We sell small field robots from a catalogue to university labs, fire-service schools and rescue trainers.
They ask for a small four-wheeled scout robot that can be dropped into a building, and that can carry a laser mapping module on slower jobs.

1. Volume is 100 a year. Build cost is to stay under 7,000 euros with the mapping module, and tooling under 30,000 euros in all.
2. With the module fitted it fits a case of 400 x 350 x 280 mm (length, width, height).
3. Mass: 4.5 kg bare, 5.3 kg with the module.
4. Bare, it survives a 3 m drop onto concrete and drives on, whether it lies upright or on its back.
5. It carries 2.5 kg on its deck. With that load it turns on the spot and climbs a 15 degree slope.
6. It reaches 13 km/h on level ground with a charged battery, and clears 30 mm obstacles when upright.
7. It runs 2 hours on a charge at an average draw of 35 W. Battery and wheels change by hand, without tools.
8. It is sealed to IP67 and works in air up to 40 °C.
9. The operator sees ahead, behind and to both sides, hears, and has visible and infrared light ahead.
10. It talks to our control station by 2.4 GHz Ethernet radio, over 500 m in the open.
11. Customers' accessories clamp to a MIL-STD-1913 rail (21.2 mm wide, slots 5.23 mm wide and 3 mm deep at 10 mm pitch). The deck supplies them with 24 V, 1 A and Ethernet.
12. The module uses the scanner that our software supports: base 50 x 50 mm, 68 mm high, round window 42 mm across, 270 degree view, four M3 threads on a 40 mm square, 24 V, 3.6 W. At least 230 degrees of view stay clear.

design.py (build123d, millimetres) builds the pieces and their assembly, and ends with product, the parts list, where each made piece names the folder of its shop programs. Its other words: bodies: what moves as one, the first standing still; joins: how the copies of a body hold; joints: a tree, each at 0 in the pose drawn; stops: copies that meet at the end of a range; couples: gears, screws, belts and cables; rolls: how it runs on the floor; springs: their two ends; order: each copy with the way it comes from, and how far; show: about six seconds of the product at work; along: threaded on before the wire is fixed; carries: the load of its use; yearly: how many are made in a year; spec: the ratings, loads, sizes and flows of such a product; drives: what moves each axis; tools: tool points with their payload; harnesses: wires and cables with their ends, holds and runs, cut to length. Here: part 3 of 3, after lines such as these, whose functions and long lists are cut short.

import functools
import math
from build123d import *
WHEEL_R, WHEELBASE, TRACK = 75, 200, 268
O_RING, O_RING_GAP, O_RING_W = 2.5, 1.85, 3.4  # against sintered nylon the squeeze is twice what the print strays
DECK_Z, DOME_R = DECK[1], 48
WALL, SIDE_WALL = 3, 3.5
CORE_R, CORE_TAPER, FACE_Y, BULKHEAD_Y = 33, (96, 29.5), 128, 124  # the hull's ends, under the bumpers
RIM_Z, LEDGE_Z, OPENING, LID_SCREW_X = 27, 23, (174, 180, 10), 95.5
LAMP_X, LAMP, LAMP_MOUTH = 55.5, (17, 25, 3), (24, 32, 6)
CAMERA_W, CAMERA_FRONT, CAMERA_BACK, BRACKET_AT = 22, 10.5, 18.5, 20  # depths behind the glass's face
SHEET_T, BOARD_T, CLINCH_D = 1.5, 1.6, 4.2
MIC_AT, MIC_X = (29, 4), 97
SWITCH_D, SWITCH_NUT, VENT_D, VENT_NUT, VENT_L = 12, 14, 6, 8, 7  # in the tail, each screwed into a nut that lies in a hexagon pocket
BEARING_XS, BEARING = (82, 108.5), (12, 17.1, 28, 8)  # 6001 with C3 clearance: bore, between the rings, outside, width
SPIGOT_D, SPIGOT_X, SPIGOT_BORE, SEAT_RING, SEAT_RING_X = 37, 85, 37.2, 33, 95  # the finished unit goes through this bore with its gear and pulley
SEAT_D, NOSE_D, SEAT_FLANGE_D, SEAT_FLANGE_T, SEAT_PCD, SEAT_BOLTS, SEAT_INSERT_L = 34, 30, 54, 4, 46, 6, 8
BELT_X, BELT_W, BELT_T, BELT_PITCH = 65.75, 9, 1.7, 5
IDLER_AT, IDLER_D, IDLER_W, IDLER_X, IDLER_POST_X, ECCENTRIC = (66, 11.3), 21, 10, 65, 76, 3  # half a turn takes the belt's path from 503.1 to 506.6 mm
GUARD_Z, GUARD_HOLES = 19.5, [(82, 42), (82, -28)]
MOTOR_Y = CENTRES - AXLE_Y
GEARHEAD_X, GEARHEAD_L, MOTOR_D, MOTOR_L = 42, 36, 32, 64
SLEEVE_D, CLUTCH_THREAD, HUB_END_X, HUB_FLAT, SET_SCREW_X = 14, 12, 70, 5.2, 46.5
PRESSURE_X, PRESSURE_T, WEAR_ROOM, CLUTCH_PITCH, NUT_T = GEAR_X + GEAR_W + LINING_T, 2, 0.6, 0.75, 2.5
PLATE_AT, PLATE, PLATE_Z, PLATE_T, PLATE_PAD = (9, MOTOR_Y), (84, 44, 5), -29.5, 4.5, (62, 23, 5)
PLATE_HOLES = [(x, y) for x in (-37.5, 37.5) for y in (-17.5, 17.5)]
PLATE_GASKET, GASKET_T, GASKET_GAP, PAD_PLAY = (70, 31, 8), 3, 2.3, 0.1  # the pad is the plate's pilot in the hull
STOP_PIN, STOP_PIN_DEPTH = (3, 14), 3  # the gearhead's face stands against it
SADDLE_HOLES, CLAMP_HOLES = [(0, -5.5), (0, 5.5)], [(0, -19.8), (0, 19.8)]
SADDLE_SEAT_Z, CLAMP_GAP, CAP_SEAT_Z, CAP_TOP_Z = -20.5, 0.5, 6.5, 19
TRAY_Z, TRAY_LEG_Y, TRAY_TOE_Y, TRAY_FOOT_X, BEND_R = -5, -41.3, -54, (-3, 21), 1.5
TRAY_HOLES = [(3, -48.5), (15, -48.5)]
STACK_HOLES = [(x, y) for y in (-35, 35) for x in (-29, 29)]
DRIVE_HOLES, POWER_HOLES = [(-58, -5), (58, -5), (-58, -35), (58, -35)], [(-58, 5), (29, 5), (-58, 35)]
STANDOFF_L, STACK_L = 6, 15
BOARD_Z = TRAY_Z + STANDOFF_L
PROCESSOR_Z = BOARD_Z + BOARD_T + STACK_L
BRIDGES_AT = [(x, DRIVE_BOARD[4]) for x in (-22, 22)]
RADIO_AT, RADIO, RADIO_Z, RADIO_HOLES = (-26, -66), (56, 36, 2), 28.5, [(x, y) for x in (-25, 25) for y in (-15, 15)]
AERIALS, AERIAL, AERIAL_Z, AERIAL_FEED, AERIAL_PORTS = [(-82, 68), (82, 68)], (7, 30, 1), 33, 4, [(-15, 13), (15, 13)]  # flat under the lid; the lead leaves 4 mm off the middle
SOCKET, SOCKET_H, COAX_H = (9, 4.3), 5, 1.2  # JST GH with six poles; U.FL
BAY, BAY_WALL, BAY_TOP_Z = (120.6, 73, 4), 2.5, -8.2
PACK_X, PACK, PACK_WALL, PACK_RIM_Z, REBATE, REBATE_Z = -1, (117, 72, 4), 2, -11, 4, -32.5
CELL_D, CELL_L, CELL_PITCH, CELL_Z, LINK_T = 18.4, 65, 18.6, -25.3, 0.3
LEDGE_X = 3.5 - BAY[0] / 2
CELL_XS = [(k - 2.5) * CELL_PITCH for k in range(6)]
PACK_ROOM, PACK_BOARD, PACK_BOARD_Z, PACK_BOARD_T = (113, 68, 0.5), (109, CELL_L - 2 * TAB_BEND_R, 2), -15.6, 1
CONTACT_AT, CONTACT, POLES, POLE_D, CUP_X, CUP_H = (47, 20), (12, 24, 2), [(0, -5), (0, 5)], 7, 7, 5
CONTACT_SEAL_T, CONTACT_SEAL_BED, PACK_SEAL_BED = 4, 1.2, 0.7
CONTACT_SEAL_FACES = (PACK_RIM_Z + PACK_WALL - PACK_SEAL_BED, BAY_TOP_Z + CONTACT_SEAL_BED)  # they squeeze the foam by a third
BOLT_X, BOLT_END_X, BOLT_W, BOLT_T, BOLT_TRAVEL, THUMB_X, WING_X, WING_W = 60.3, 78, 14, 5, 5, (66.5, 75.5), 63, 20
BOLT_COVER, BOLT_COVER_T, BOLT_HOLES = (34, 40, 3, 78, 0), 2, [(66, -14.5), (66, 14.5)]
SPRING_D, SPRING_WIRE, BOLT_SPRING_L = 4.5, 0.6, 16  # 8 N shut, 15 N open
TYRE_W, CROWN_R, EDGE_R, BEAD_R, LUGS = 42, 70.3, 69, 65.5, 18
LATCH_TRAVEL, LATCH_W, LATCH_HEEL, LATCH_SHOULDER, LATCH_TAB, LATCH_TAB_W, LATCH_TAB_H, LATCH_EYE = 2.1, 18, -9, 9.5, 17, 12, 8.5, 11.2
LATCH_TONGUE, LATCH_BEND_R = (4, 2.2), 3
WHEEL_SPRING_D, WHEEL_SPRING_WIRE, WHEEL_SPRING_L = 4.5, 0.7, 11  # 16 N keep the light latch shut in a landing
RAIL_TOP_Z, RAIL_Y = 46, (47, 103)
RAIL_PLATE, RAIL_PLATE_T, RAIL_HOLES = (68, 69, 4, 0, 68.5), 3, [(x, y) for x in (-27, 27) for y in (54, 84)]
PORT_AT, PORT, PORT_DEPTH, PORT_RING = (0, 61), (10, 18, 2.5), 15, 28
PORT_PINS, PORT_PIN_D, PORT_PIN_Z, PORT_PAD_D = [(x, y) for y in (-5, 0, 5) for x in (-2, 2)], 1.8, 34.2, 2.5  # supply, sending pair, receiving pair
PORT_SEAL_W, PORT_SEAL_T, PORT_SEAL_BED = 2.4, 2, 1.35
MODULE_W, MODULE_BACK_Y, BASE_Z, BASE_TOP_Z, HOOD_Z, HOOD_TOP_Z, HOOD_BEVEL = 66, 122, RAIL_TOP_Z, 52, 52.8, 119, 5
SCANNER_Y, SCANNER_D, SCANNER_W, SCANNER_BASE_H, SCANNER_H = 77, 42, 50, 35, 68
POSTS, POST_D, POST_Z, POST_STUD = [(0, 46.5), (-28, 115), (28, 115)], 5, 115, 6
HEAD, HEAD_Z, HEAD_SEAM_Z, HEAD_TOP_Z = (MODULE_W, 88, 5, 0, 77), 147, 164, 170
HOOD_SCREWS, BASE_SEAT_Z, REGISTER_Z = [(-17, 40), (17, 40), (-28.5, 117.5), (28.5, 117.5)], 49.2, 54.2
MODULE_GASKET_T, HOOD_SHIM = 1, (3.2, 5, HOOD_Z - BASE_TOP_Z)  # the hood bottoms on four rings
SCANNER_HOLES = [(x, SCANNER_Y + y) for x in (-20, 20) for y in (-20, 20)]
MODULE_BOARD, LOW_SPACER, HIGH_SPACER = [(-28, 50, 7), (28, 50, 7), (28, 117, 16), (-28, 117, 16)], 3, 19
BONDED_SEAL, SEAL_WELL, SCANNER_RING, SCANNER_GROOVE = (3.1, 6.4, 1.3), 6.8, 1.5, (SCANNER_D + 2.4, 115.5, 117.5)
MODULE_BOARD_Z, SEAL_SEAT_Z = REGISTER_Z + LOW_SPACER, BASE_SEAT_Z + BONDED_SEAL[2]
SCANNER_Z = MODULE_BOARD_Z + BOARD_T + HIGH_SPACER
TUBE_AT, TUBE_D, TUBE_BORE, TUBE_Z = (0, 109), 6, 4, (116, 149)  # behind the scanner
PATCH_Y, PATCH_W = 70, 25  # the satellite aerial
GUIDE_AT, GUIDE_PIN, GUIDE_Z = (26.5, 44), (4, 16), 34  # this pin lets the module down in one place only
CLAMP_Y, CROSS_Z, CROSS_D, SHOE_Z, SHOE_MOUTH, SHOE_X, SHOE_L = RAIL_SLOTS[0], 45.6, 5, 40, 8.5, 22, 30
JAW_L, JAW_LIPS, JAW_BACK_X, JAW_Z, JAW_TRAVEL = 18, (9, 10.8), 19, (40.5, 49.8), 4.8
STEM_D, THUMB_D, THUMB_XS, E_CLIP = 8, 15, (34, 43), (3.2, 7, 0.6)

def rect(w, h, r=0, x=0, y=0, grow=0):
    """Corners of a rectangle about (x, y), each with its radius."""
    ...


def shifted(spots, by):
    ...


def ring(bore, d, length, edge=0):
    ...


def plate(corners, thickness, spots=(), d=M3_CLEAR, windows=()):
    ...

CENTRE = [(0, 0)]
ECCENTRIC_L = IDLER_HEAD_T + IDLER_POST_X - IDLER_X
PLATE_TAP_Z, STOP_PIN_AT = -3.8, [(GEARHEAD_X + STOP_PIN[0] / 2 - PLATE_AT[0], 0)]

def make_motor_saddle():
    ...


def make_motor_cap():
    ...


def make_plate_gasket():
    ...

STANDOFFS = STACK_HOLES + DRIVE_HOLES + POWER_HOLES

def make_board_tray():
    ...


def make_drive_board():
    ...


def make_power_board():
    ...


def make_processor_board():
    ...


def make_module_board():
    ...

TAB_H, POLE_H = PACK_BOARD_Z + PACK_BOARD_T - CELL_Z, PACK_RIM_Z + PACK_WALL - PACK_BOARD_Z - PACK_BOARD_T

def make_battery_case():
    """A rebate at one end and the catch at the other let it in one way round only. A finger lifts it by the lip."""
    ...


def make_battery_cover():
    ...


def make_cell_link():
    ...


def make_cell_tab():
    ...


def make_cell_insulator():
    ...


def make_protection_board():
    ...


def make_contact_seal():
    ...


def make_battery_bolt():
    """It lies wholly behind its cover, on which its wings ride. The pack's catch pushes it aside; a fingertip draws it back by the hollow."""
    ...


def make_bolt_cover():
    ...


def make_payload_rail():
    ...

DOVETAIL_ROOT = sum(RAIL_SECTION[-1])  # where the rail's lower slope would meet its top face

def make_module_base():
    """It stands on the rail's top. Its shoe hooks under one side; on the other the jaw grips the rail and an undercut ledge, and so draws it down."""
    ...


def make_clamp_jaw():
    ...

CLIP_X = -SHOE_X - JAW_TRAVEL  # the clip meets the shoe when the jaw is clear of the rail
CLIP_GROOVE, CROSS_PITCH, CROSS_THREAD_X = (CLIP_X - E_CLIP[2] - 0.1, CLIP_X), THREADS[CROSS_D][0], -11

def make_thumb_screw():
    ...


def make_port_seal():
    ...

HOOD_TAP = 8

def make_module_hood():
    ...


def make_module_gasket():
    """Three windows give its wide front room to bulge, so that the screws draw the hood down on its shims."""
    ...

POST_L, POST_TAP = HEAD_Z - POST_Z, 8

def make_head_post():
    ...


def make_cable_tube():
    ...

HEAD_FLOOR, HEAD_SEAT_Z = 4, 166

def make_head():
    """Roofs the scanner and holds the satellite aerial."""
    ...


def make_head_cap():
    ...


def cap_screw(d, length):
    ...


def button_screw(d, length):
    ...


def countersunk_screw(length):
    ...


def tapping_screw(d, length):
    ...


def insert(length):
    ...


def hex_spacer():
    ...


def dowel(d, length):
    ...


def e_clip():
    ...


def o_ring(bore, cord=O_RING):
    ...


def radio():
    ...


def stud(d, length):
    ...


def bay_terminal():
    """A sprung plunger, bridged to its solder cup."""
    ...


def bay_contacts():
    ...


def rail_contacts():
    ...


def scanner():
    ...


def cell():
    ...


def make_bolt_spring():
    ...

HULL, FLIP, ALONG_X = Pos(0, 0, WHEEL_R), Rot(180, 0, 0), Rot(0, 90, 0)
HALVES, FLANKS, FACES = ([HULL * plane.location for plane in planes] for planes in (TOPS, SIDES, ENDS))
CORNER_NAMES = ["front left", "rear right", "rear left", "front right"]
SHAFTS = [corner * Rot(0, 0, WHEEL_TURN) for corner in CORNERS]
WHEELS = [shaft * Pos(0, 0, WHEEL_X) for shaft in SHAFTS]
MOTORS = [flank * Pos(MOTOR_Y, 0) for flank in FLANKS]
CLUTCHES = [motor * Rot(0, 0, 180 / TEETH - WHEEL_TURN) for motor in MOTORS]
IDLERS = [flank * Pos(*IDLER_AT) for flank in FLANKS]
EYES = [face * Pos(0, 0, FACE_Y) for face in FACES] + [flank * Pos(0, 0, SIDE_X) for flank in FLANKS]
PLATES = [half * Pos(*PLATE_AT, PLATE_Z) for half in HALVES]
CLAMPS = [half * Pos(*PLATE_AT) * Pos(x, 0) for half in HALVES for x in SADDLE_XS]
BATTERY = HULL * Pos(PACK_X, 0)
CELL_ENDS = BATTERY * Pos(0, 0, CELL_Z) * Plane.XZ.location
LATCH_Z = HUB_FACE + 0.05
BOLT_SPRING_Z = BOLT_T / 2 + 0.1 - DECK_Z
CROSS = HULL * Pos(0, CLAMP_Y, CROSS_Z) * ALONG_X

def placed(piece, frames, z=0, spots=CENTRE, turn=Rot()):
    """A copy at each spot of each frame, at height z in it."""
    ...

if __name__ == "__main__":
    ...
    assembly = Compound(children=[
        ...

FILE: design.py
        *placed(dowel(*STOP_PIN), PLATES, PLATE_T - STOP_PIN_DEPTH, STOP_PIN_AT),  # Stop pin
        *placed(make_plate_gasket(), PLATES, -GASKET_GAP),  # Plate gasket
        *placed(insert(4), PLATES, 0, PLATE_HOLES),  # Plate insert
        *placed(cap_screw(3, 8), PLATES, PLATE_T, PLATE_HOLES),  # Plate screw
        *placed(make_motor_saddle(), CLAMPS),  # Motor saddle
        *placed(cap_screw(3, 12), CLAMPS, SADDLE_SEAT_Z, SADDLE_HOLES),  # Saddle screw
        *placed(make_motor_cap(), CLAMPS),  # Motor cap
        *placed(cap_screw(3, 12), CLAMPS, CAP_SEAT_Z, CLAMP_HOLES),  # Clamp screw
        HULL * Pos(0, 0, TRAY_Z) * make_board_tray(),  # Board tray-1
        *placed(cap_screw(3, 6), HALVES, PLATE_Z + PLATE_T + SHEET_T, TRAY_HOLES),  # Tray screw
        *placed(ring(3, CLINCH_D, STANDOFF_L), [HULL], TRAY_Z, STANDOFFS),  # Standoff
        *placed(plate(rect(14, 14), STANDOFF_L - SHEET_T), [HULL], TRAY_Z + SHEET_T, BRIDGES_AT),  # Thermal pad
        HULL * Pos(0, 0, BOARD_Z) * make_drive_board(),  # Drive board-1
        HULL * Pos(0, 0, BOARD_Z) * make_power_board(),  # Power board-1
        HULL * Pos(0, 0, PROCESSOR_Z) * make_processor_board(),  # Processor board-1
        *placed(hex_spacer(), [HULL], BOARD_Z + BOARD_T, STACK_HOLES),  # Board spacer
        *placed(cap_screw(3, 6), [HULL], BOARD_Z + BOARD_T, DRIVE_HOLES + POWER_HOLES),  # Board screw
        *placed(cap_screw(3, 6), [HULL], PROCESSOR_Z + BOARD_T, STACK_HOLES),  # Stack screw
        HULL * Pos(*RADIO_AT, RADIO_Z) * radio(),  # Radio-1
        *placed(tapping_screw(2.2, 6.5), [HULL], RADIO_Z - BOARD_T, shifted(RADIO_HOLES, RADIO_AT), FLIP),  # Radio screw
        *placed(plate(rect(*AERIAL[:2]), AERIAL[2]), [HULL], AERIAL_Z, AERIALS),  # Aerial
        HULL * Pos(*CONTACT_AT, BAY_TOP_Z) * bay_contacts(),  # Bay contacts-1
        *placed(bay_terminal(), [HULL], BAY_TOP_Z, shifted(POLES, CONTACT_AT)),  # Bay terminal
        HULL * Pos(*CONTACT_AT, (sum(CONTACT_SEAL_FACES) - CONTACT_SEAL_T) / 2) * make_contact_seal(),  # Contact seal-1
        BATTERY * make_battery_case(),  # Battery case-1
        BATTERY * Pos(0, 0, PACK_RIM_Z) * make_battery_cover(),  # Battery cover-1
        *placed(cell(), [CELL_ENDS * Pos(x, 0) * Rot(180 * (k % 2 == 0), 0, 0) for k, x in enumerate(CELL_XS)], -CELL_L / 2),  # Cell
        *placed(make_cell_link(), [CELL_ENDS * Pos(x + CELL_PITCH / 2, 0) * Rot(0, 180 * (k % 2 == 0), 0) for k, x in enumerate(CELL_XS[:-1])], CELL_L / 2),  # Cell link
        *placed(make_cell_tab(), [CELL_ENDS], CELL_L / 2, [(CELL_XS[0], 0), (CELL_XS[-1], 0)]),  # Cell tab
        BATTERY * Pos(0, 0, CELL_Z + CELL_D / 2) * make_cell_insulator(),  # Cell insulator-1
        BATTERY * Pos(0, 0, PACK_BOARD_Z) * make_protection_board(),  # Protection board-1
        HULL * Pos(*CONTACT_AT, PACK_BOARD_Z + PACK_BOARD_T) * plate(rect(*CONTACT), POLE_H, POLES, POLE_D),  # Pack contacts-1
        *placed(stud(POLE_D, POLE_H), [HULL], PACK_BOARD_Z + PACK_BOARD_T, shifted(POLES, CONTACT_AT)),  # Pack terminal
        HULL * Pos(BOLT_X, 0, -DECK_Z) * make_battery_bolt(),  # Battery bolt-1
        HULL * Pos(BOLT_END_X, 0, BOLT_SPRING_Z) * ALONG_X * make_bolt_spring(),  # Bolt spring-1
        HULL * Pos(0, 0, -DECK_Z - BOLT_COVER_T) * make_bolt_cover(),  # Bolt cover-1
        *placed(insert(6), [HULL], -DECK_Z, BOLT_HOLES, FLIP),  # Cover insert
        *placed(button_screw(3, 8), [HULL], -DECK_Z - BOLT_COVER_T, BOLT_HOLES, FLIP),  # Cover screw
        HULL * make_payload_rail(),  # Payload rail-1
        HULL * Pos(*PORT_AT, RAIL_TOP_Z) * rail_contacts(),  # Rail contacts-1
        *placed(stud(PORT_PIN_D, BASE_Z - PORT_PIN_Z), [HULL], PORT_PIN_Z, shifted(PORT_PINS, PORT_AT)),  # Rail terminal
        HULL * Pos(*PORT_AT, DECK_Z - RAIL_PLATE_T - O_RING_GAP / 2) * o_ring(PORT_RING),  # Rail O-ring-1
        *placed(insert(4), [HULL], DECK_Z - RAIL_PLATE_T, RAIL_HOLES),  # Rail insert
        *placed(countersunk_screw(8), [HULL], DECK_Z - 0.04, RAIL_HOLES),  # Rail screw
        HULL * make_module_base(),  # Module base-1
        HULL * make_module_hood(),  # Module hood-1
        HULL * Pos(0, 0, BASE_TOP_Z) * make_module_gasket(),  # Module gasket-1
        *placed(ring(*HOOD_SHIM), [HULL], BASE_TOP_Z, HOOD_SCREWS),  # Hood shim
        *placed(cap_screw(3, 10), [HULL], BASE_SEAT_Z, HOOD_SCREWS, FLIP),  # Hood screw
        HULL * Pos(*PORT_AT, BASE_Z) * plate(rect(*PORT), MODULE_BOARD_Z - BASE_Z, PORT_PINS, PORT_PAD_D),  # Module contacts-1
        *placed(stud(PORT_PAD_D, MODULE_BOARD_Z - BASE_Z), [HULL], BASE_Z, shifted(PORT_PINS, PORT_AT)),  # Module terminal
        HULL * Pos(0, 0, MODULE_BOARD_Z) * make_module_board(),  # Module board-1
        HULL * Pos(0, 89, REGISTER_Z) * plate(rect(26, 12), LOW_SPACER),  # Module thermal pad-1
        *placed(ring(3.2, 6, LOW_SPACER), [HULL], REGISTER_Z, SCANNER_HOLES),  # Low spacer
        *placed(ring(3.2, 6, HIGH_SPACER), [HULL], MODULE_BOARD_Z + BOARD_T, SCANNER_HOLES),  # High spacer
        HULL * Pos(0, SCANNER_Y, SCANNER_Z) * scanner(),  # Laser scanner-1
        HULL * Pos(0, SCANNER_Y, sum(SCANNER_GROOVE[1:]) / 2) * o_ring(SCANNER_D, SCANNER_RING),  # Scanner O-ring-1
        *placed(ring(*BONDED_SEAL), [HULL], BASE_SEAT_Z, SCANNER_HOLES),  # Screw seal
        *placed(cap_screw(3, 35), [HULL], BASE_SEAT_Z, SCANNER_HOLES, FLIP),  # Scanner screw
        HULL * Pos(*PORT_AT, BASE_Z + PORT_SEAL_BED - PORT_SEAL_T) * make_port_seal(),  # Port seal-1
        HULL * Pos(*GUIDE_AT, GUIDE_Z) * dowel(*GUIDE_PIN),  # Guide pin-1
        HULL * Pos(0, CLAMP_Y) * make_clamp_jaw(),  # Clamp jaw-1
        CROSS * make_thumb_screw(),  # Thumb screw-1
        CROSS * Pos(0, 0, CLIP_X - E_CLIP[2]) * Rot(0, 0, 180) * e_clip(),  # Screw clip-1
        *placed(make_head_post(), [HULL], POST_Z, POSTS),  # Head post
        HULL * Pos(*TUBE_AT, TUBE_Z[0]) * make_cable_tube(),  # Cable tube-1
        HULL * Pos(0, 0, HEAD_Z) * make_head(),  # Head-1
        HULL * Pos(0, 0, HEAD_SEAM_Z) * make_head_cap(),  # Head cap-1
        HULL * Pos(0, PATCH_Y, HEAD_Z + HEAD_FLOOR) * plate(rect(PATCH_W, PATCH_W, 2), 8),  # Satellite aerial-1
        *placed(cap_screw(3, 25), [HULL], HEAD_SEAT_Z, POSTS),  # Head screw
    ])


# The product

def copies(name, last, first=1):
    return [f"{name}-{k}" for k in range(first, last + 1)]


def batch(name, size, k):
    """The k-th set of so many copies."""
    return copies(name, size * k, size * (k - 1) + 1)


def point(frame, x=0, y=0, z=0):
    return [round(v, 3) for v in (frame * Pos(x, y, z)).position]

def way(frame, x=0, y=0, z=0):
    return [round(v, 5) for v in (frame * Pos(x, y, z)).position - frame.position]


def made(material, finish, *names, **more):
    return {name: {"folder": name.lower().replace(" ", "_"), "material": material, "finish": finish, **more} for name in names}


def bought(what, *names, **more):
    return {name: {"bought": what, **more} for name in names}


def contact_block(what, name, grams, each_pole):
    return {**bought(what, f"{name} contacts", material="PBT-GF30", finish=BLACK, grams=grams), **bought(what, f"{name} terminal", material="brass", finish="gold", grams=each_pole)}


def thread(male, d, pitch, start, end, spots=CENTRE):
    return [{"male": male, "d": d, "pitch": pitch, "from": [x, y, start], "to": [x, y, end]} for x, y in spots]


SHELL, ANODISED, BLACK = "#3d3f42 plastic", "#38393b anodised aluminium", "black plastic"
GEARMOTOR = "brushless planetary gearbox motor 32 mm, 24 V 80 W 8000 rpm, 15:1, with Hall sensors"
NEEDLE_BEARING = "needle roller bearing NA4901 with inner ring, 12 x 24 x 13, greased"
PIECES = {
    **made("PA12", SHELL, "Hull", "Lid", "Battery case", "Battery cover", "Battery bolt", "Head", "Head cap"),
    **made("TPU", SHELL, "Bumper"),
    **made("PA12", "#2c2d2f plastic", "Hub cap"),
    **made("TPE", "#2c2d2f plastic", "Wheel centre"),  # polyester elastomer of 72 Shore D and 550 MPa
    **made("rubber NR", "#343537 rubber", "Tyre"),
    **made("PC", "#55595a clear", "End window", "Side window"),
    **made("PC", "clear", "Lamp lens"),
    **made("aluminium 6061-T6", ANODISED, "Bearing seat", "Cooling plate", "Payload rail", "Clamp jaw", "Cable tube"),
    **made("aluminium 6061-T6", ANODISED, "Module base",
           threads=[{"male": False, "d": CROSS_D, "pitch": CROSS_PITCH, "from": [-SHOE_X, CLAMP_Y, CROSS_Z], "to": [-DOVETAIL_ROOT, CLAMP_Y, CROSS_Z]}]),
    **made("aluminium 5052-H32", ANODISED, "Deck plate", "Lamp heat sink"),
    **made("aluminium 6061-T6", ANODISED, "Module hood", threads=thread(False, 3, 0.5, POST_Z, POST_Z - HOOD_TAP, POSTS) + thread(False, 3, 0.5, HOOD_Z, HOOD_Z + HOOD_TAP, HOOD_SCREWS)),
    **made("aluminium 6061-T6", "aluminium", "Inner spacer", "Outer spacer", "Axle spacer", "Pulley", "Idler roller", "Motor saddle", "Motor cap", "Heat bridge"),
    **made("aluminium 5052-H32", "aluminium", "Camera bracket", "Pulley flange", "Belt guard", "Board tray"),
    **made("stainless steel 420", "stainless steel", "Stub axle"),  # bar that is sold quenched and tempered to a yield of 600 MPa
    **made("stainless steel 304", "stainless steel", "Pressure plate", "Bolt cover"),
    **made("titanium grade 2", "titanium", "Wheel latch"),
    **made("stainless steel 304", "stainless steel", "Wheel spring", "Bolt spring"),
    **made("stainless steel 303", "stainless steel", "Clutch hub"),
    **made("stainless steel 303", "stainless steel", "Idler eccentric", threads=thread(False, 4, 0.7, ECCENTRIC_L, 0, [(-ECCENTRIC, 0)])),
    **made("stainless steel 303", "stainless steel", "Head post", threads=thread(True, 3, 0.5, -1.1, -POST_STUD) + thread(False, 3, 0.5, POST_L, POST_L - POST_TAP)),
    **made("stainless steel 303", "blackened steel", "Thumb screw", threads=thread(True, CROSS_D, CROSS_PITCH, CROSS_THREAD_X, CLIP_X)),
    **made("case-hardening steel 16MnCr5", "steel", "Axle gear", "Clutch gear"),
    **made("steel DC01", "steel", "Cell link", "Cell tab"),  # strip that is sold nickel-plated
    **made("silicone", "black rubber", "Plate gasket", "Module gasket"),
    **made("foam", "black foam", "Camera pad", "Contact seal", "Port seal"),  # closed-cell EPDM
    **made("PET", "white plastic", "Cell insulator"),
    **made("FR4", "green plastic", "Drive board", "Power board", "Processor board", "Protection board", "Module board"),
    **made("FR4", "white plastic", "Lamp board"),
    **bought("INSERT M3x8", "Seat insert"),
    **bought("INSERT M3x6", "Lid insert", "Bumper insert", "Cover insert"),
    **bought("INSERT M3x4", "Plate insert", "Rail insert"),
    **bought("ISO4762 M3x6", "Tray screw", "Board screw", "Stack screw"),
    **bought("ISO4762 M3x8", "Plate screw"),
    **bought("ISO4762 M3x10", "Lid screw", "Hood screw", finish="blackened steel", material="stainless steel 304"),
    **bought("ISO4762 M3x12", "Saddle screw", "Clamp screw"),
    **bought("ISO4762 M3x12", "Seat screw", finish="blackened steel", material="stainless steel 304"),
    **bought("ISO4762 M3x16", "Bracket screw", finish="blackened steel", material="stainless steel 304"),
    **bought("ISO4762 M3x25", "Head screw", finish="blackened steel", material="stainless steel 304"),
    **bought("ISO4762 M3x35", "Scanner screw", finish="blackened steel", material="stainless steel 304"),
    **bought("ISO7089 M3", "Bumper washer", finish="blackened steel", material="stainless steel 304"),
    **bought("ISO7380 M3x8", "Bumper screw", "Cover screw", finish="blackened steel", material="stainless steel 304"),
    **bought("ISO7380 M4x35", "Idler screw", finish="blackened steel", material="stainless steel 304"),
    **bought("ISO7380 M5x12", "Axle screw"),
    **bought("ISO10642 M3x8", "Rail screw", finish="blackened steel", material="stainless steel 304"),
    **bought("ISO4026 M4x6", "Set screw"),
    **bought("ISO2338 3x14", "Stop pin"),
    **bought("ISO2338 4x16", "Guide pin", finish="blackened steel", material="stainless steel 304"),
    **bought("DIN6799 3.2", "Screw clip", finish="blackened steel", material="stainless spring steel 301"),
    **bought("CLINCH M3", "Bracket nut"),
    **bought("TAPPING 2.2x6.5", "Radio screw"),
    **bought("TAPPING 2.9x9.5", "Guard screw"),
    **bought("TAPPING 2.9x13", "Hub screw", finish="blackened steel", material="stainless steel 304"),
    **bought("STANDOFF M3x6", "Standoff"),
    **bought("BEARING 6001", "Bearing outer ring", grams=15.5),
    **bought("BEARING 6001", "Bearing inner ring", grams=6.5),
    **bought(NEEDLE_BEARING, "Main bearing outer ring", material="bearing steel 100Cr6", finish="steel", grams=17),
    **bought(NEEDLE_BEARING, "Main bearing inner ring", material="bearing steel 100Cr6", finish="steel", grams=9),
    **bought("shielded ball bearing 6701, 12 x 18 x 4", "Idler outer ring", "Idler inner ring", material="bearing steel 100Cr6", finish="steel", grams=1.6),
    **bought(f"ORING {SEAT_RING}x{O_RING}", "Seat O-ring"),
    **bought(f"ORING {PORT_RING}x{O_RING}", "Rail O-ring"),
    **bought(f"ORING {SCANNER_D}x{SCANNER_RING}", "Scanner O-ring"),
    **bought("lithium-ion cell 18650 in a steel can, 3.6 V 3.5 Ah, 10 A", "Cell", grams=48, material="steel DC01", finish="steel"),
    **bought("silicone O-ring 224 x 2", "Lid seal", material="silicone", finish="black rubber", grams=3),
    **bought("rotary shaft seal 18 x 26 x 4, NBR, with stainless garter spring", "Shaft seal", material="rubber NBR", finish="black rubber", grams=2),
    **bought("circlip DIN 472 28 x 1.2", "Circlip", material="spring steel", finish="blackened steel", grams=1.8, flexible=True),
    **bought("parallel key DIN 6885 A 4 x 4 x 20", "Key", material="steel C45", finish="steel", grams=2.4),
    **bought("thick washer DIN 7349 5.3", "Axle washer", material="steel C45", finish="steel", grams=2.4),
    **bought("toothed belt HTD 505-5M-9", "Belt", material="rubber", finish="black rubber", grams=17),
    **bought("friction lining disc 26 x 14 x 1", "Friction disc", material="phenolic laminate", finish="brown plastic", grams=0.7),  # resin-bonded lining
    **bought("disc spring DIN 2093 C 25, 25 x 12.2 x 0.7", "Disc spring", material="spring steel", finish="blackened steel", grams=2),
    **bought(GEARMOTOR, "Gearmotor", material="steel", finish="steel", grams=230),
    **bought(GEARMOTOR, "Gearmotor rotor", material="steel", finish="steel", grams=50),
    **bought(GEARMOTOR, "Gearmotor output", material="steel", finish="steel", grams=60),
    **bought("hexagon spacer M3 x 15, male and female", "Board spacer", material="brass", finish="nickel", grams=3, threads=thread(True, 3, 0.5, 0, -6) + thread(False, 3, 0.5, STACK_L, STACK_L - 7)),
    **bought("bonded seal 3.1 x 6.4 x 1.3, stainless ring with NBR lip", "Screw seal", material="stainless steel 304", finish="stainless steel", grams=0.2),
    **bought("sealing washer 4.3 x 12 x 1.5, stainless ring with NBR lip", "Idler washer", material="stainless steel 304", finish="stainless steel", grams=1),
    **bought("round spacer 5 x 3.2 x 0.8", "Hood shim", material="stainless steel 304", finish="stainless steel", grams=0.1),
    **bought("round spacer 5 x 3.2 x 2", "Bumper sleeve", material="stainless steel 304", finish="stainless steel", grams=0.2),
    **bought("round spacer 8 x 4.3 x 24", "Idler sleeve", material="stainless steel 304", finish="stainless steel", grams=6.8),
    **bought("round spacer 6 x 3.2 x 3", "Low spacer", material="aluminium", finish="aluminium", grams=0.2),
    **bought("round spacer 6 x 3.2 x 19", "High spacer", material="aluminium", finish="aluminium", grams=1.1),
    **bought("thermal gap pad 14 x 14 x 5", "Thermal pad", material="silicone", finish="blue rubber", grams=2.5),
    **bought("thermal gap pad 26 x 12 x 3.5", "Module thermal pad", material="silicone", finish="blue rubber", grams=2.5),
    **bought("thermal gap pad 20 x 25 x 3.5", "Computer thermal pad", material="silicone", finish="blue rubber", grams=4),
    **bought("thermal gap pad 40 x 22 x 7", "Radio thermal pad", material="silicone", finish="blue rubber", grams=15),
    **bought("camera module 22 x 22, 1080p AHD, 110 degree lens, 5 V 0.8 W, with lead", "Front camera", material="ABS", finish=BLACK, grams=14),
    **bought("camera module 22 x 22, 720p AHD, 100 degree lens, 5 V 0.5 W, with lead", "Camera", material="ABS", finish=BLACK, grams=11),
    **bought("electret microphone 6 mm in a rubber boot, IP67 membrane, with leads", "Microphone", material="ABS", finish=BLACK, grams=1),
    **bought("latching push switch 12 mm with hexagon head, IP67, 36 V 2 A, with panel O-ring and leads", "Main switch", material="aluminium", finish="black paint", grams=6, threads=thread(True, SWITCH_D, 0.75, 0, -10)),
    **bought("panel nut M12 x 0.75", "Switch nut", material="brass", finish="nickel", grams=1.2, threads=thread(False, SWITCH_D, 0.75, 0, NUT_T)),
    **bought("thin steel nut M12 x 0.75", "Clutch nut", material="steel C45", finish="zinc steel", grams=1.1, threads=thread(False, CLUTCH_THREAD, CLUTCH_PITCH, 0, NUT_T)),
    **bought(f"membrane vent M6 x 0.75, thread {VENT_L} long, IP68, with panel O-ring", "Vent", material="PA6", finish=BLACK, grams=0.6, threads=thread(True, VENT_D, 0.75, 0, -VENT_L)),
    **bought("panel nut M6 x 0.75", "Vent nut", material="brass", finish="nickel", grams=0.6, threads=thread(False, 6, 0.75, 0, 2.5)),
    **bought("flat aerial 2.4 GHz, 30 x 7 x 1, with U.FL lead", "Aerial", material="FR4", finish=BLACK, grams=1),
    **bought("Ethernet radio module 2.4 GHz, two aerial ports, 5 V 4 W", "Radio", material="FR4", finish="tin", grams=24),
    **contact_block("sealed spring contact block, 2 poles, 30 V 15 A", "Bay", 2.5, 1),
    **contact_block("sealed contact pad block, 2 poles, 30 V 15 A", "Pack", 2, 1.8),
    **contact_block("sealed spring contact block, 6 poles, 30 V 2 A", "Rail", 4, 0.25),
    **contact_block("sealed contact pad block, 6 poles, 30 V 2 A", "Module", 3, 0.45),
    **bought("laser scanner 50 x 50, 270 degrees, Ethernet, 24 V 3.6 W, with lead", "Laser scanner", material="PC", finish="#1c1c1e plastic", grams=130,
             threads=thread(False, 3, 0.5, 0, 7, shifted(SCANNER_HOLES, (0, -SCANNER_Y)))),
    **bought("active satellite patch aerial 25 x 25, 3.3 V", "Satellite aerial", material="ceramic", finish="beige plastic", grams=14),
}

BODIES, JOINS, JOINTS, STOPS, COUPLES, SPRINGS, DRIVES = {"hull": ["Hull-1"]}, [], [], [], [], [], []


def join(names, to, how):
    JOINS.extend([name, to, how] for name in names)


def axis(name, moves, frame, x, on="hull"):
    JOINTS.append({"name": name, "type": "hinge", "on": on, "moves": moves, "at": point(frame, z=x), "axis": [1, 0, 0]})


def axle_end(k):
    """What the k-th axle carries between its pulley and its end washer."""
    return [f"Pulley flange-{k}", f"Axle gear-{k}"] if k < 3 else [f"Axle spacer-{k - 2}"]


# With its latch pressed, a wheel pulls off the hexagon; here it is one body with its axle
for k, (name, wheel) in enumerate(zip(CORNER_NAMES, WHEELS), 1):
    inner_rings = [f"Bearing inner ring-{k}", f"Main bearing inner ring-{k}"]
    BODIES[name] = [f"{piece}-{k}" for piece in ("Stub axle", "Inner spacer", "Key", "Pulley", "Axle washer", "Axle screw", "Wheel centre", "Tyre", "Hub cap", "Wheel spring")]
    BODIES[name] += [*inner_rings, *batch("Hub screw", 2, k), *axle_end(k)]
    BODIES[f"{name} latch"] = [f"Wheel latch-{k}"]
    join(inner_rings, f"Stub axle-{k}", "press")
    join([f"Bearing outer ring-{k}", f"Main bearing outer ring-{k}", f"Shaft seal-{k}"], f"Bearing seat-{k}", "press")
    join([f"Tyre-{k}"], f"Wheel centre-{k}", "overmould")
    axis(f"{name} wheel", name, SHAFTS[k - 1], BEARING_XS[1])
    JOINTS.append({"name": f"{name} release", "type": "slide", "on": name, "moves": f"{name} latch", "at": point(wheel, z=LATCH_Z), "axis": way(wheel, -1), "range": [0, LATCH_TRAVEL]})
    STOPS += [{"joint": f"{name} release", "at": at, "between": [f"Wheel latch-{k}", f"{piece}-{k}"]} for at, piece in ((0, "Stub axle"), (LATCH_TRAVEL, "Hub cap"))]
    SPRINGS.append({"copy": f"Wheel spring-{k}", "from": [name, point(wheel, LATCH_HEEL - WHEEL_SPRING_L, 0, LATCH_Z + SHEET_T / 2)],
                    "to": [f"{name} latch", point(wheel, LATCH_HEEL, 0, LATCH_Z + SHEET_T / 2)]})

for k, side in enumerate(("left", "right"), 1):
    geared, belted = f"{CORNER_NAMES[k - 1]} wheel", f"{CORNER_NAMES[k + 1]} wheel"
    # The gear slips between its linings in a blow; here it turns with its hub
    BODIES[f"{side} clutch"] = [f"{piece}-{k}" for piece in ("Gearmotor output", "Clutch hub", "Set screw", "Friction disc", "Clutch gear", "Pressure plate", "Disc spring", "Clutch nut")] + [f"{piece}-{k + 2}" for piece in ("Friction disc", "Disc spring", "Clutch nut")]
    BODIES[f"{side} rotor"] = [f"Gearmotor rotor-{k}"]
    # The eccentric is turned with a spanner and clamped by its screw; here it stands with the hull
    BODIES[f"{side} roller"] = [f"Idler roller-{k}", f"Idler outer ring-{k}", f"Idler outer ring-{k + 2}"]
    join([f"Idler outer ring-{k}", f"Idler outer ring-{k + 2}"], f"Idler roller-{k}", "press")
    join([f"Idler inner ring-{k}", f"Idler inner ring-{k + 2}"], f"Idler eccentric-{k}", "press")
    join(batch("Motor cap", 2, k) + batch("Motor saddle", 2, k), f"Gearmotor-{k}", "clamp")
    join([f"Stop pin-{k}"], f"Cooling plate-{k}", "press")
    axis(f"{side} gearhead", f"{side} clutch", MOTORS[k - 1], GEARHEAD_X)
    axis(f"{side} motor", f"{side} rotor", MOTORS[k - 1], 0)
    axis(f"{side} idler", f"{side} roller", IDLERS[k - 1], BELT_X)
    COUPLES += [
        {"follows": f"{side} gearhead", "drive": geared, "ratio": -1, "between": [f"Clutch gear-{k}", f"Axle gear-{k}"]},
        {"follows": f"{side} motor", "drive": f"{side} gearhead", "ratio": 15, "between": [f"Gearmotor rotor-{k}", f"Gearmotor output-{k}"], "unit": True},
        {"follows": belted, "drive": geared, "between": [f"Pulley-{k + 2}", f"Pulley-{k}"], "belt": f"Belt-{k}"},
        {"follows": f"{side} idler", "drive": geared, "between": [f"Idler roller-{k}", f"Pulley-{k}"], "belt": f"Belt-{k}", "crossed": True},  # it runs on the belt's back
    ]
    # 95 mN m at 4 A through 15:1 at 78%, and twice that at the bridge's limit up to 160 rpm, as in a turn on the spot. On level ground 22 V give 531 rpm, or 15 km/h.
    DRIVES.append({"joint": geared, "by": [f"Gearmotor-{k}", f"Gearmotor rotor-{k}"], "rated": 1.1, "peak": 2.2, "speed": 531 * 6})

# With the bolt drawn back, the pack swings down about its ledge and lifts out; here it stands with the hull
BODIES["bolt"], BODIES["jaw"], BODIES["thumb screw"] = ["Battery bolt-1"], ["Clamp jaw-1"], ["Thumb screw-1", "Screw clip-1"]
BODIES["module"] = [f"{piece}-1" for piece in ("Module base", "Module hood", "Module gasket", "Module contacts", "Module board", "Module thermal pad", "Laser scanner",
                                               "Scanner O-ring", "Cable tube", "Head", "Head cap", "Satellite aerial")]
BODIES["module"] += ["Port seal-1", "Guide pin-1", *copies("Module terminal", 6), *copies("Hood shim", 4), *copies("Hood screw", 4), *copies("Low spacer", 4), *copies("High spacer", 4), *copies("Screw seal", 4), *copies("Scanner screw", 4), *copies("Head post", 3), *copies("Head screw", 3)]
SLANT, CLAMP_TURNS = math.sqrt(0.5), round(360 * JAW_TRAVEL / CROSS_PITCH)
JOINTS += [
    {"name": "battery release", "type": "slide", "on": "hull", "moves": "bolt", "at": point(HULL, THUMB_X[0], 0, BOLT_SPRING_Z), "axis": [1, 0, 0], "range": [0, BOLT_TRAVEL]},
    {"name": "module slide", "type": "slide", "on": "hull", "moves": "module", "at": point(CROSS), "axis": way(HULL, -SLANT, 0, SLANT), "range": [0, 100], "comes_out": True,
     "after": {"module clamp": CLAMP_TURNS, "module release": JAW_TRAVEL}, "holds_by": ["Clamp jaw-1", "Payload rail-1"]},
    {"name": "module clamp", "type": "screw", "on": "module", "moves": "thumb screw", "at": point(CROSS, z=-SHOE_X), "axis": [1, 0, 0], "pitch": CROSS_PITCH, "range": [0, CLAMP_TURNS]},
    {"name": "module release", "type": "slide", "on": "module", "moves": "jaw", "at": point(CROSS, z=JAW_BACK_X), "axis": [1, 0, 0], "range": [0, JAW_TRAVEL],
     "after": {"module clamp": CLAMP_TURNS}, "holds_by": ["Thumb screw-1", "Clamp jaw-1"]},
]
STOPS += [
    {"joint": "battery release", "at": 0, "between": ["Battery bolt-1", "Hull-1"]},
    {"joint": "battery release", "at": BOLT_TRAVEL, "between": ["Battery bolt-1", "Hull-1"]},
    {"joint": "module clamp", "at": 0, "between": ["Thumb screw-1", "Clamp jaw-1"]},
    {"joint": "module clamp", "at": CLAMP_TURNS, "between": ["Screw clip-1", "Module base-1"]},
    {"joint": "module release", "at": 0, "between": ["Clamp jaw-1", "Module base-1"]},
    {"joint": "module release", "at": JAW_TRAVEL, "between": ["Clamp jaw-1", "Thumb screw-1"]},
    {"joint": "module slide", "at": 0, "between": ["Module base-1", "Payload rail-1"]},
]
SPRINGS += [
    {"copy": "Bolt spring-1", "from": ["bolt", point(HULL, BOLT_END_X, 0, BOLT_SPRING_Z)], "to": ["hull", point(HULL, BOLT_END_X + BOLT_SPRING_L, 0, BOLT_SPRING_Z)]},
]
# All machine screws, set screws and posts take a removable thread locker
# The knurled inserts are melted in and the standoffs and bracket nuts clinched
join([*copies("Lid insert", 12), *copies("Bumper insert", 16), *copies("Seat insert", 4 * SEAT_BOLTS), *copies("Plate insert", 8), *copies("Cover insert", 2)], "Hull-1", "press")
join([*copies("End window", 2), *copies("Side window", 2), *copies("Lamp board", 2), *copies("Lamp lens", 2), "Microphone-1", "Bay contacts-1", "Contact seal-1"], "Hull-1", "glue")
for k in (1, 2):
    join(["Hull-1", f"Lamp board-{k}"], f"Lamp heat sink-{k}", "glue")  # a heat-conducting, insulating epoxy
join(copies("Idler sleeve", 2), "Hull-1", "glue")  # an elastic structural polyurethane over the whole length, which also seals
join(copies("Rail insert", 4), "Lid-1", "press")
join(["Deck plate-1"], "Lid-1", "glue")  # an elastic sealant over the whole recess
join(copies("Aerial", 2), "Lid-1", "glue")
join(["Heat bridge-1", "Radio thermal pad-1"], "Deck plate-1", "glue")
join(["Computer thermal pad-1"], "Heat bridge-1", "glue")
join(copies("Standoff", len(STANDOFFS)), "Board tray-1", "press")
join(copies("Thermal pad", 2), "Board tray-1", "glue")
join([*copies("Cell", 6), "Battery cover-1"], "Battery case-1", "glue")
join([*copies("Cell link", 5), *copies("Cell tab", 2), *copies("Pack terminal", 2)], "Protection board-1", "solder")
join(["Pack contacts-1"], "Battery cover-1", "glue")
join(["Protection board-1", *copies("Cell", 6)], "Cell insulator-1", "glue")
join(["Cell-1"], "Cell tab-1", "weld")
join(["Cell-6"], "Cell tab-2", "weld")
for k in range(1, 6):
    join(copies("Cell", k + 1, k), f"Cell link-{k}", "weld")
for k in range(1, 5):
    join([f"Camera pad-{k}"], f"Camera bracket-{k}", "glue")
    join(batch("Bracket nut", 2, k), f"Camera bracket-{k}", "press")
join(["Rail contacts-1"], "Payload rail-1", "glue")
join(copies("Module terminal", 6), "Module board-1", "solder")
join(["Module contacts-1", "Module thermal pad-1", "Port seal-1"], "Module base-1", "glue")
join(["Guide pin-1"], "Module base-1", "press")
join(["Cable tube-1"], "Module hood-1", "glue")
join(["Satellite aerial-1", "Cable tube-1", "Head cap-1"], "Head-1", "glue")


# Order of assembly. A step's moves lead from the piece's place outward, in the given frame.

UP, DOWN = (0, 0, 160), (0, 0, -160)


def put(names, *moves, frame=HULL, **more):
    step = {"put": [names] if isinstance(names, str) else names, **more}
    if len(moves) == 1:
        travel = Vector(moves[0]).length
        return {**step, "from": way(frame, *Vector(moves[0]) / travel), "travel": travel}
    return {**step, "path": [way(frame, *move) for move in moves]} if moves else step


def each(names, *moves, **more):
    return [put(name, *moves, **more) for name in names]


def group(name, first, *steps):
    return {"group": name, "steps": [put(first), *steps]}


def hull_steps():
    yield put("Hull-1")
    yield put(copies("Lid insert", 12) + copies("Plate insert", 8), UP)
    yield put(copies("Cover insert", 2) + ["Contact seal-1"], DOWN)
    for k, half in enumerate(HALVES, 1):
        yield put(batch("Bumper insert", 8, k), (0, -40, 0), frame=half)
        yield put(batch("Seat insert", SEAT_BOLTS, k) + batch("Seat insert", SEAT_BOLTS, k + 2), (40, 0, 0), frame=half)
        yield put(f"Idler sleeve-{k}", (40, 0, 0), frame=half)
    yield put(copies("Lamp heat sink", 2), (0, 45, 0), UP)
    yield from each([copies("Lamp board", 2), copies("Lamp lens", 2)], (0, -40, 0))
    yield put(["Switch nut-1", "Vent nut-1"], (0, -45, 0), UP)
    yield put(["Main switch-1", "Vent-1"], (0, 40, 0))
    yield put("Microphone-1", (25, 0, 0), UP)
    for k, (eye, lens, pane) in enumerate(zip(EYES, ["Front camera-1", *copies("Camera", 3)], copies("End window", 2) + copies("Side window", 2)), 1):
        yield group(f"bracket {k}", f"Camera bracket-{k}", put(batch("Bracket nut", 2, k), DOWN, frame=eye), put(f"Camera pad-{k}", UP, frame=eye))
        yield put(lens, (0, 0, -45 if k < 3 else -18), (0, 160, 0), frame=eye)
        yield put(f"@bracket {k}", (0, 0, -45 if k < 3 else -10), (0, 160, 0), frame=eye)
        yield from each([batch("Bracket screw", 2, k), pane], UP, frame=eye)
    yield put(["Bay contacts-1", *copies("Bay terminal", 2)], UP)


def axle_steps():
    """Each unit is finished on the bench and pushed in through the flank."""
    for k, shaft in enumerate(SHAFTS, 1):
        inside = [[f"Main bearing outer ring-{k}", f"Main bearing inner ring-{k}"], f"Outer spacer-{k}", f"Inner spacer-{k}",
                  [f"Bearing outer ring-{k}", f"Bearing inner ring-{k}"], f"Circlip-{k}", f"Seat O-ring-{k}"]
        yield group(f"axle {k}", f"Bearing seat-{k}", *each(inside, DOWN, frame=shaft), *each([f"Shaft seal-{k}", f"Stub axle-{k}"], UP, frame=shaft),
                    put(f"Key-{k}", (40, 0, 0), frame=shaft), *each([f"Pulley-{k}", *axle_end(k), f"Axle washer-{k}", f"Axle screw-{k}"], DOWN, frame=shaft))
        yield from each([f"@axle {k}", batch("Seat screw", SEAT_BOLTS, k)], UP, frame=shaft)
        if k < 3:
            yield put(f"Belt-{k}", in_place="threaded")  # the endless belt is bent in through the opening and laid round the geared pulley


def drive_steps():
    for k in (1, 2):
        yield group(f"plate {k}", f"Cooling plate-{k}", put(f"Stop pin-{k}", UP))
        yield from each([f"Plate gasket-{k}", f"@plate {k}", batch("Plate screw", 4, k), batch("Motor saddle", 2, k), batch("Saddle screw", 4, k)], UP)
    yield group("tray", "Board tray-1", put(copies("Standoff", len(STANDOFFS)), DOWN), put(copies("Thermal pad", 2), UP))
    yield from each(["@tray", copies("Tray screw", 4)], UP)
    for k, (half, clutch) in enumerate(zip(HALVES, CLUTCHES), 1):
        stack = [f"Friction disc-{k}", f"Clutch gear-{k}", f"Friction disc-{k + 2}", f"Pressure plate-{k}", f"Disc spring-{k}", f"Disc spring-{k + 2}", f"Clutch nut-{k}", f"Clutch nut-{k + 2}"]
        yield group(f"motor {k}", [f"Gearmotor-{k}", f"Gearmotor rotor-{k}", f"Gearmotor output-{k}"],
                    put(f"Clutch hub-{k}", UP, frame=clutch), put(f"Set screw-{k}", (30, 0, 0), frame=clutch), *each(stack, UP, frame=clutch))
        yield put(f"@motor {k}", (-6.5, 0, 0), UP, frame=half)
        yield from each([batch("Motor cap", 2, k), batch("Clamp screw", 4, k)], UP)
    yield from each([["Drive board-1", "Power board-1"], copies("Board screw", 7)], UP)
    for k, half in enumerate(HALVES, 1):
        bearings = [[f"Idler outer ring-{n}", f"Idler inner ring-{n}"] for n in (k + 2, k)]
        yield group(f"idler {k}", f"Idler roller-{k}", *each([*bearings, f"Idler eccentric-{k}"], (-40, 0, 0), frame=half))
        yield put(f"@idler {k}", UP)
        yield from each([f"Idler washer-{k}", f"Idler screw-{k}"], (80, 0, 0), frame=half)
    yield from each([copies("Board spacer", 4), copies("Belt guard", 2), copies("Guard screw", 4), "Processor board-1", copies("Stack screw", 4)], UP)


def closing_steps():
    yield group("rail", "Payload rail-1", put(["Rail contacts-1", *copies("Rail terminal", 6)], DOWN))
    yield group("lid", "Lid-1", *each([copies("Rail insert", 4), "Rail O-ring-1", "@rail", copies("Rail screw", 4), "Deck plate-1"], UP),
                *each([copies("Aerial", 2), "Heat bridge-1", "Computer thermal pad-1", "Radio thermal pad-1", "Radio-1", copies("Radio screw", 4)], DOWN))
    yield from each(["Lid seal-1", "@lid", copies("Lid screw", 12)], UP)
    for k, half in enumerate(HALVES, 1):
        yield from each([*batch("Bumper", 2, k), *(batch(f"Bumper {part}", 8, k) for part in ("sleeve", "washer", "screw"))], (0, -60, 0), frame=half)


def battery_steps():
    strips = [put(name, (0, side, 0)) for names, side in ((["Cell tab-1", "Cell link-2", "Cell link-4", "Cell tab-2"], -30), (copies("Cell link", 5)[::2], 30)) for name in names]
    yield group("cells", "Protection board-1", put(["Pack contacts-1", *copies("Pack terminal", 2)], UP), *each(["Cell insulator-1", *copies("Cell", 6)], DOWN), *strips)
    yield group("battery", "Battery case-1", *each(["@cells", "Battery cover-1"], UP))
    yield put("@battery", (3.2, 0, -0.7), DOWN, turn={"at": point(HULL, LEDGE_X, 0, REBATE_Z), "axis": [0, 1, 0], "angle": 16})
    yield group("bolt", "Battery bolt-1", put("Bolt spring-1", (30, 0, 0)))
    yield from each(["@bolt", "Bolt cover-1", copies("Cover screw", 2)], DOWN)


def wheel_steps():
    for k, wheel in enumerate(WHEELS, 1):
        yield group(f"wheel {k}", f"Wheel centre-{k}", put(f"Tyre-{k}", in_place="poured"))
        yield put(f"@wheel {k}", UP, frame=wheel)
        yield put(f"Wheel latch-{k}", (-LATCH_TRAVEL, 0, 0), UP, frame=wheel)
        yield put(f"Wheel spring-{k}", (-LATCH_TONGUE[0] - 0.5, 0, 0), UP, frame=wheel)
        yield from each([f"Hub cap-{k}", batch("Hub screw", 2, k)], UP, frame=wheel)


def module_steps():
    yield group("module board", "Module board-1", put(["Module contacts-1", *copies("Module terminal", 6)], DOWN))
    yield group("hood", "Module hood-1", put("Scanner O-ring-1", UP))
    yield group("module", "Module base-1", *each(["Guide pin-1", "Port seal-1"], DOWN),
                *each(["Module gasket-1", copies("Hood shim", 4), "Module thermal pad-1", copies("Low spacer", 4), "@module board", copies("High spacer", 4), "Laser scanner-1"], UP),
                *each([copies("Screw seal", 4), copies("Scanner screw", 4)], DOWN), put("@hood", UP), put(copies("Hood screw", 4), DOWN),
                *each([copies("Head post", 3), "Cable tube-1", "Head-1", "Satellite aerial-1", "Head cap-1", copies("Head screw", 3)], UP))
    # At the first fitting the screw lies in its slot with the jaw, and is turned into the module; from then on its clip keeps both with the module
    yield group("clamp", "Thumb screw-1", put("Clamp jaw-1", (-60, 0, 0)))
    yield put("@clamp", (JAW_TRAVEL, 0, 0), UP)
    yield put("@module", (-8, 0, 8), UP, aside={"Clamp jaw-1": [2, 0, 0], "Thumb screw-1": [16, 0, 0]})
    yield put("Screw clip-1", (0, 0, -5.4), (-20, 0, 0), UP)


# Wiring

SUPPLY_NETS, CONTROL_NETS, LAMP_NETS = ["+5V", "GND", "GND", "+24V", "CHARGE"], ["GND", "ENABLE", "REPORT", "COMMAND"], ["+5V", "WHITE_RETURN", "IR_RETURN"]


def phase_nets(side):
    return [f"{side}_{phase}" for phase in "UVW"]


def hall_nets(side):
    return ["+5V", "GND", *(f"{side}_HALL{k}" for k in (1, 2, 3))]


def camera_nets(k):
    return ["+5V", f"VIDEO{k}", "GND"]


def pairs(port):
    return [f"{port}_{line}" for line in ("TXP", "TXN", "RXP", "RXN")]


def link_nets(rail, port):
    return [rail, "GND", *pairs(port)]


def plug(board, ref, **more):
    return {"board": f"{board} board-1", "ref": ref, **more}


def lead(copy, at, out, by="lead", frame=HULL, **more):
    return {"on": copy, "by": by, "at": point(frame, *at), "out": way(frame, *out), **more}


def tie(k, at, along):
    return {"tie": f"Belt guard-{k}", "at": point(HALVES[k - 1], *at), "along": way(HALVES[k - 1], *along)}


def tape(copy, at, along):
    return {"by": "tape", "on": copy, "at": point(HULL, *at), "along": list(along)}


def wires(nets, size, colours, *amps):
    """Pin to pin; wires past the given currents carry signals."""
    return {"wires": [[net, f"a.{k}", f"b.{k}", f"{size} {colour}", current] for k, (net, colour, current) in enumerate(zip(nets, colours.split(), [*amps, *[0.01] * 6]), 1)]}


def harness(name, after, start, route, end, content, **more):
    """A route lists free lengths, places that the fitter leads it through, and holds."""
    holds = {f"hold {k}": item for k, item in enumerate(route) if isinstance(item, dict)}
    via = [f"hold {k}" if isinstance(item, dict) else point(HULL, *item) if isinstance(item, tuple) else item for k, item in enumerate(route)]
    return {"name": name, "after": after, "ends": {"a": start, "b": end}, "holds": holds, "runs": [{"via": ["a", *via, "b"], **more}], **content}


def motor_lead(k, x):
    return lead(f"Gearmotor-{k}", (x, MOTOR_Y + SLANT * MOTOR_D / 2, SLANT * MOTOR_D / 2), (0, SLANT, SLANT), frame=HALVES[k - 1], row=[1, 0, 0])


def camera_harness(k, name, route, after=None):
    start = lead("Front camera-1" if k == 1 else f"Camera-{k - 1}", (0, CAMERA_W / 2, -16), (0, 1, 0), frame=EYES[k - 1], row=way(EYES[k - 1], 1))
    return harness(f"{name} camera", after or TOP_DECK, start, route, plug("Processor", f"J{k + 2}", after=TOP_DECK), wires(camera_nets(k), FINE, "red yellow black", 0.16, 0.01, 0.16), cover="twisted")


def lamp_harness(k, name, route):
    start = {"board": f"Lamp board-{k}", "ref": "J1", "out": [0, 1, 0]}
    return harness(f"{name} lamp", f"Lamp board-{k}", start, route, plug("Processor", f"J{k + 6}", after=TOP_DECK, keyed="white label"), wires(LAMP_NETS, FINE, "red white violet", 0.29, 0.17, 0.12), cover="twisted")


def aerial_harness(k, name, route):
    start = lead(f"Aerial-{k}", (*shifted(AERIALS, (0, AERIAL_FEED))[k - 1], AERIAL_Z), (0, 0, -1))
    end = lead("Radio-1", (*shifted(AERIAL_PORTS, RADIO_AT)[k - 1], RADIO_Z - BOARD_T - COAX_H), (0, 0, -1), "U.FL", exit=[0, 1, 0], keyed="either port serves")
    return harness(f"{name} aerial", "Radio screw-1", start, route, end, COAX)


FINE, HEAVY, LOW_DECK, TOP_DECK = "AWG28 PTFE", "AWG18 silicone", "Guard screw-1", "Stack screw-1"
COAX = {"cables": [{"kind": "coax", "d": 1.13, "from": "a", "to": "b", "amps": 0.05}]}
LINK_COLOURS, HALL_COLOURS, PHASE_COLOURS = "red black white orange grey green", "red black yellow green blue", "yellow green blue"
ON_GUARD, UNDER_GUARD, UNDER_LEDGE, UNDER_LID = GUARD_Z + SHEET_T + 1, GUARD_Z - 3, LEDGE_Z - 0.9, DECK_Z - WALL - 0.7

# Rails
#   Pack, 21.6 V, 9 A at most: six cells, their protection board with a 15 A fuse, bay contacts, "Battery", slow 10 A fuse and switching transistor on the power board.
#   The main switch, by "Main switch", opens that transistor and so cuts the drives and all else.
#   VBAT, 21.6 V, 7.5 A: power board, "Drive supply", drive board. The drive's controller reads a shunt and cuts the bridges' duty to stay within this.
#   The motors' peak current flows at low duty only: a turn on the spot with 1.8 N m a side draws 5.3 A from the pack.
#   +5V, 3 A, and +24V, 1 A behind its own fuse: power board, "Processor supply", processor board.
#   +3V3, 0.6 A: a regulator each on the drive, processor and module boards.
# Loads
#   Left and right motor, 4 A and limited to 7.8 A: bridges U1 and U2 of the drive board, by "Left motor" and "Right motor". They brake by shorting their phases.
#   The controller holds acceleration to 0.5 g, so that a payload doesn't tip the robot, and lowers the current as the thermistor by each bridge, and so its cooling plate, nears 70 C.
#   Hall sensors: the same bridges, by "Left Hall sensors" and "Right Hall sensors". The drive stops when "Drive control" falls silent for 0.5 s.
#   Four cameras, microphone and radio: inputs of the processor board, each by its own lead. Two aerials: the radio, by coax.
#   Two lamps: transistors Q1 and Q2 of the processor board.
#   Module, +24V and Ethernet: "Payload" and the rail contacts, which are dead until the processor board finds the module's signature resistor and turns its transistor Q3 on.
#   Scanner and satellite aerial: the module board, each by its own lead.
HARNESSES = [
    harness("Battery", LOW_DECK, lead("Bay terminal-1", (CONTACT_AT[0] + CUP_X, CONTACT_AT[1], BAY_TOP_Z + BAY_WALL + CUP_H), (0, 0, 1), "solder", row=[0, 1, 0], pitch=math.dist(*POLES)),
            [42, (48, 20, 25)], plug("Power", "J1"), wires(["PACK", "GND"], HEAVY, "red black", 9, 9)),
    harness("Drive supply", LOW_DECK, plug("Power", "J3"), [28], plug("Drive", "J1"), wires(["VBAT", "GND"], HEAVY, "red black", 7.5, 7.5)),
    harness("Main switch", LOW_DECK, lead("Main switch-1", (LAMP_X - 5, FACE_Y - 12.5, 0), (-1, 0, 0), row=[0, 0, 1]),
            [60, (41, 104, 8), tape("Gearmotor-2", (36, -MOTOR_Y, MOTOR_D / 2 + 0.9), (0, -1, 0)), 45], plug("Power", "J2"), wires(["ON", "GND"], FINE, "white black"), cover="twisted"),
    harness("Left motor", LOW_DECK, motor_lead(1, -53), [48, (-50, -32, 28)], plug("Drive", "J3"), wires(phase_nets("L"), "AWG20 silicone", PHASE_COLOURS, 4, 4, 4), cover="twisted"),
    harness("Left Hall sensors", LOW_DECK, motor_lead(1, -44), [29], plug("Drive", "J4"), wires(hall_nets("L"), FINE, HALL_COLOURS)),
    harness("Right motor", LOW_DECK, motor_lead(2, -53), [24, tie(1, (58, 36, UNDER_GUARD), (0, -1, 0)), 29, tie(1, (58, 8, UNDER_GUARD), (0, -1, 0)), 37, (52, -8, 21)],
            plug("Drive", "J5"), wires(phase_nets("R"), "AWG20 silicone", PHASE_COLOURS, 4, 4, 4), cover="braid"),
    harness("Right Hall sensors", LOW_DECK, motor_lead(2, -44), [75, (49, 34, 15), (49, 8, 15)], plug("Drive", "J6"), wires(hall_nets("R"), FINE, HALL_COLOURS)),
    harness("Processor supply", TOP_DECK, plug("Power", "J4"), [22], plug("Processor", "J1"), wires(SUPPLY_NETS, "AWG24 silicone", "red black black orange white", 2.5, 1.8, 1.8, 1)),
    harness("Drive control", TOP_DECK, plug("Drive", "J2"), [24], plug("Processor", "J2"), wires(CONTROL_NETS, FINE, "black white green blue")),
    camera_harness(1, "Front", [24, tape("Hull-1", (0, -95, UNDER_LEDGE), (0, 1, 0)), 55], "End window-1"),
    camera_harness(2, "Rear", [24, tape("Hull-1", (3, 95, UNDER_LEDGE), (0, -1, 0)), 58, (13, 70, 20)]),
    camera_harness(3, "Left", [25, (83, 0, 21), (77, 0, 24), tie(1, (69, 0, ON_GUARD), (-1, 0, 0)), 35]),
    camera_harness(4, "Right", [25, (-83, 0, 21), (-77, 0, 24), tie(2, (69, 0, ON_GUARD), (-1, 0, 0)), 35]),
    lamp_harness(1, "Left", [59, (41, -110, 8), (33, -104, 18), (20, -103, 19), tape("Hull-1", (14, -95, UNDER_LEDGE), (0, 1, 0)), 55]),
    lamp_harness(2, "Right", [59, (-41, -110, 8), (-33, -104, 18), (-20, -103, 19), tape("Hull-1", (-14, -95, UNDER_LEDGE), (0, 1, 0)), 55]),
    harness("Microphone", TOP_DECK, lead("Microphone-1", (*MIC_AT, MIC_X - 6), (0, 0, -1), frame=FLANKS[1], row=[0, 1, 0]),
            [38, (-84, -27, 12), (-82, -24, 22), (-77, -22, 24), tie(2, (69, 22, ON_GUARD), (-1, 0, 0)), 40, (-52, -10, 22)], plug("Processor", "J9"), wires(["MIC", "GND"], FINE, "white black"), cover="twisted"),
    harness("Radio", TOP_DECK, plug("Processor", "J10"), [90, (-19, 12, 30), (-18, -12, 28)],
            lead("Radio-1", (RADIO_AT[0], RADIO_AT[1] + RADIO[1] / 2, RADIO_Z - BOARD_T - SOCKET_H / 2), (0, 1, 0), "JST GH 6", row=[1, 0, 0]),
            wires(link_nets("+5V", "RADIO"), FINE, LINK_COLOURS, 0.8, 0.8), cover="twisted"),
    harness("Payload", TOP_DECK, plug("Processor", "J11", keyed="red housing"), [112, (19, -14, 30), (22, 10, 27), (8, 32, 26), (0, 49, 21)],
            lead("Rail contacts-1", (*PORT_AT, RAIL_TOP_Z - PORT_DEPTH), (0, 0, -1), "JST GH 6", row=[0, 1, 0], keyed="red housing"),
            wires(link_nets("PAYLOAD", "RAIL"), FINE, LINK_COLOURS, 1, 1), cover="twisted"),
    aerial_harness(1, "Right", [65, tape("Lid-1", (-44, 40, UNDER_LID), (0, -1, 0)), 56, tape("Lid-1", (-41, -15, UNDER_LID), (0, -1, 0)), 39]),
    aerial_harness(2, "Left", [34, tape("Lid-1", (54, 72, UNDER_LID), (-1, 0, 0)), 39, tape("Lid-1", (44, 40, UNDER_LID), (0, -1, 0)), 56, tape("Lid-1", (40, -15, UNDER_LID), (0, -1, 0)), 39, tape("Lid-1", (15, -38, UNDER_LID), (-1, 0, 0)), 35]),
    harness("Scanner", "Scanner screw-1", lead("Laser scanner-1", (12, SCANNER_Y + SCANNER_W / 2, SCANNER_Z + 8), (0, 1, 0), row=[1, 0, 0]), [28], plug("Module", "J2"),
            wires(link_nets("+24V", "SCAN"), FINE, LINK_COLOURS, 0.15, 0.15), cover="twisted"),
    harness("Satellite aerial", "Scanner screw-1", plug("Module", "J3", exit=[1, 0, 0]), [140, (*TUBE_AT, 80), (-8, 112, 95), (*TUBE_AT, TUBE_Z[0]), (*TUBE_AT, TUBE_Z[1]), (0, 98, 163)],
            lead("Satellite aerial-1", (0, PATCH_Y + PATCH_W / 2, HEAD_Z + HEAD_FLOOR + 3), (0, 1, 0), "solder"), COAX),
]

product = {
    "name": "Throwable four-wheeled scout robot with mapping module",
    "yearly": 100,
    "pieces": PIECES,
    "bodies": BODIES,
    "joins": JOINS,
    "joints": JOINTS,
    "stops": STOPS,
    "couples": COUPLES,
    "springs": SPRINGS,
    "drives": DRIVES,
    "rolls": {"along": [0, -1, 0], "wheels": [[f"{name} wheel", f"Tyre-{k}"] for k, name in enumerate(CORNER_NAMES, 1)]},
    "tools": [{"on": "Payload rail-1", "at": point(HULL, 0, CLAMP_Y, RAIL_TOP_Z), "payload_kg": 2.5}],
    "carries": [{"on": ["Payload rail-1"], "newtons": 25}],
    "harnesses": HARNESSES,
    "order": [*hull_steps(), *axle_steps(), *drive_steps(), *closing_steps(), *battery_steps(), *wheel_steps(), *module_steps()],
    "show": [
        {"light": True, "seconds": 0.5},
        {"move": {"roll": 500}, "seconds": 2.5},
        {"move": {"roll": 0}, "seconds": 2.5},
    ],
    "spec": {"size": [TRACK + TYRE_W, WHEELBASE + 2 * WHEEL_R, WHEEL_R + HEAD_TOP_Z], "grams": 5300, "volts": 21.6, "watts": 35, "ip": 67, "run_hours": 2,
             # The bare robot lands from 3 m with 37 J a wheel: tyre and spokes must take that up in the 29 mm above the rail at under 2600 N, and what is left of a harder blow goes into a bumper or, on its back, the rail.
             # The torque is the clutch's as it slips.
             "loads": [{"on": "Stub axle-1", "newtons": 2600, "way": [0, 0, 1], "at": point(WHEELS[0])}, {"joint": "front left wheel", "newton_metres": 2.9}]},
}
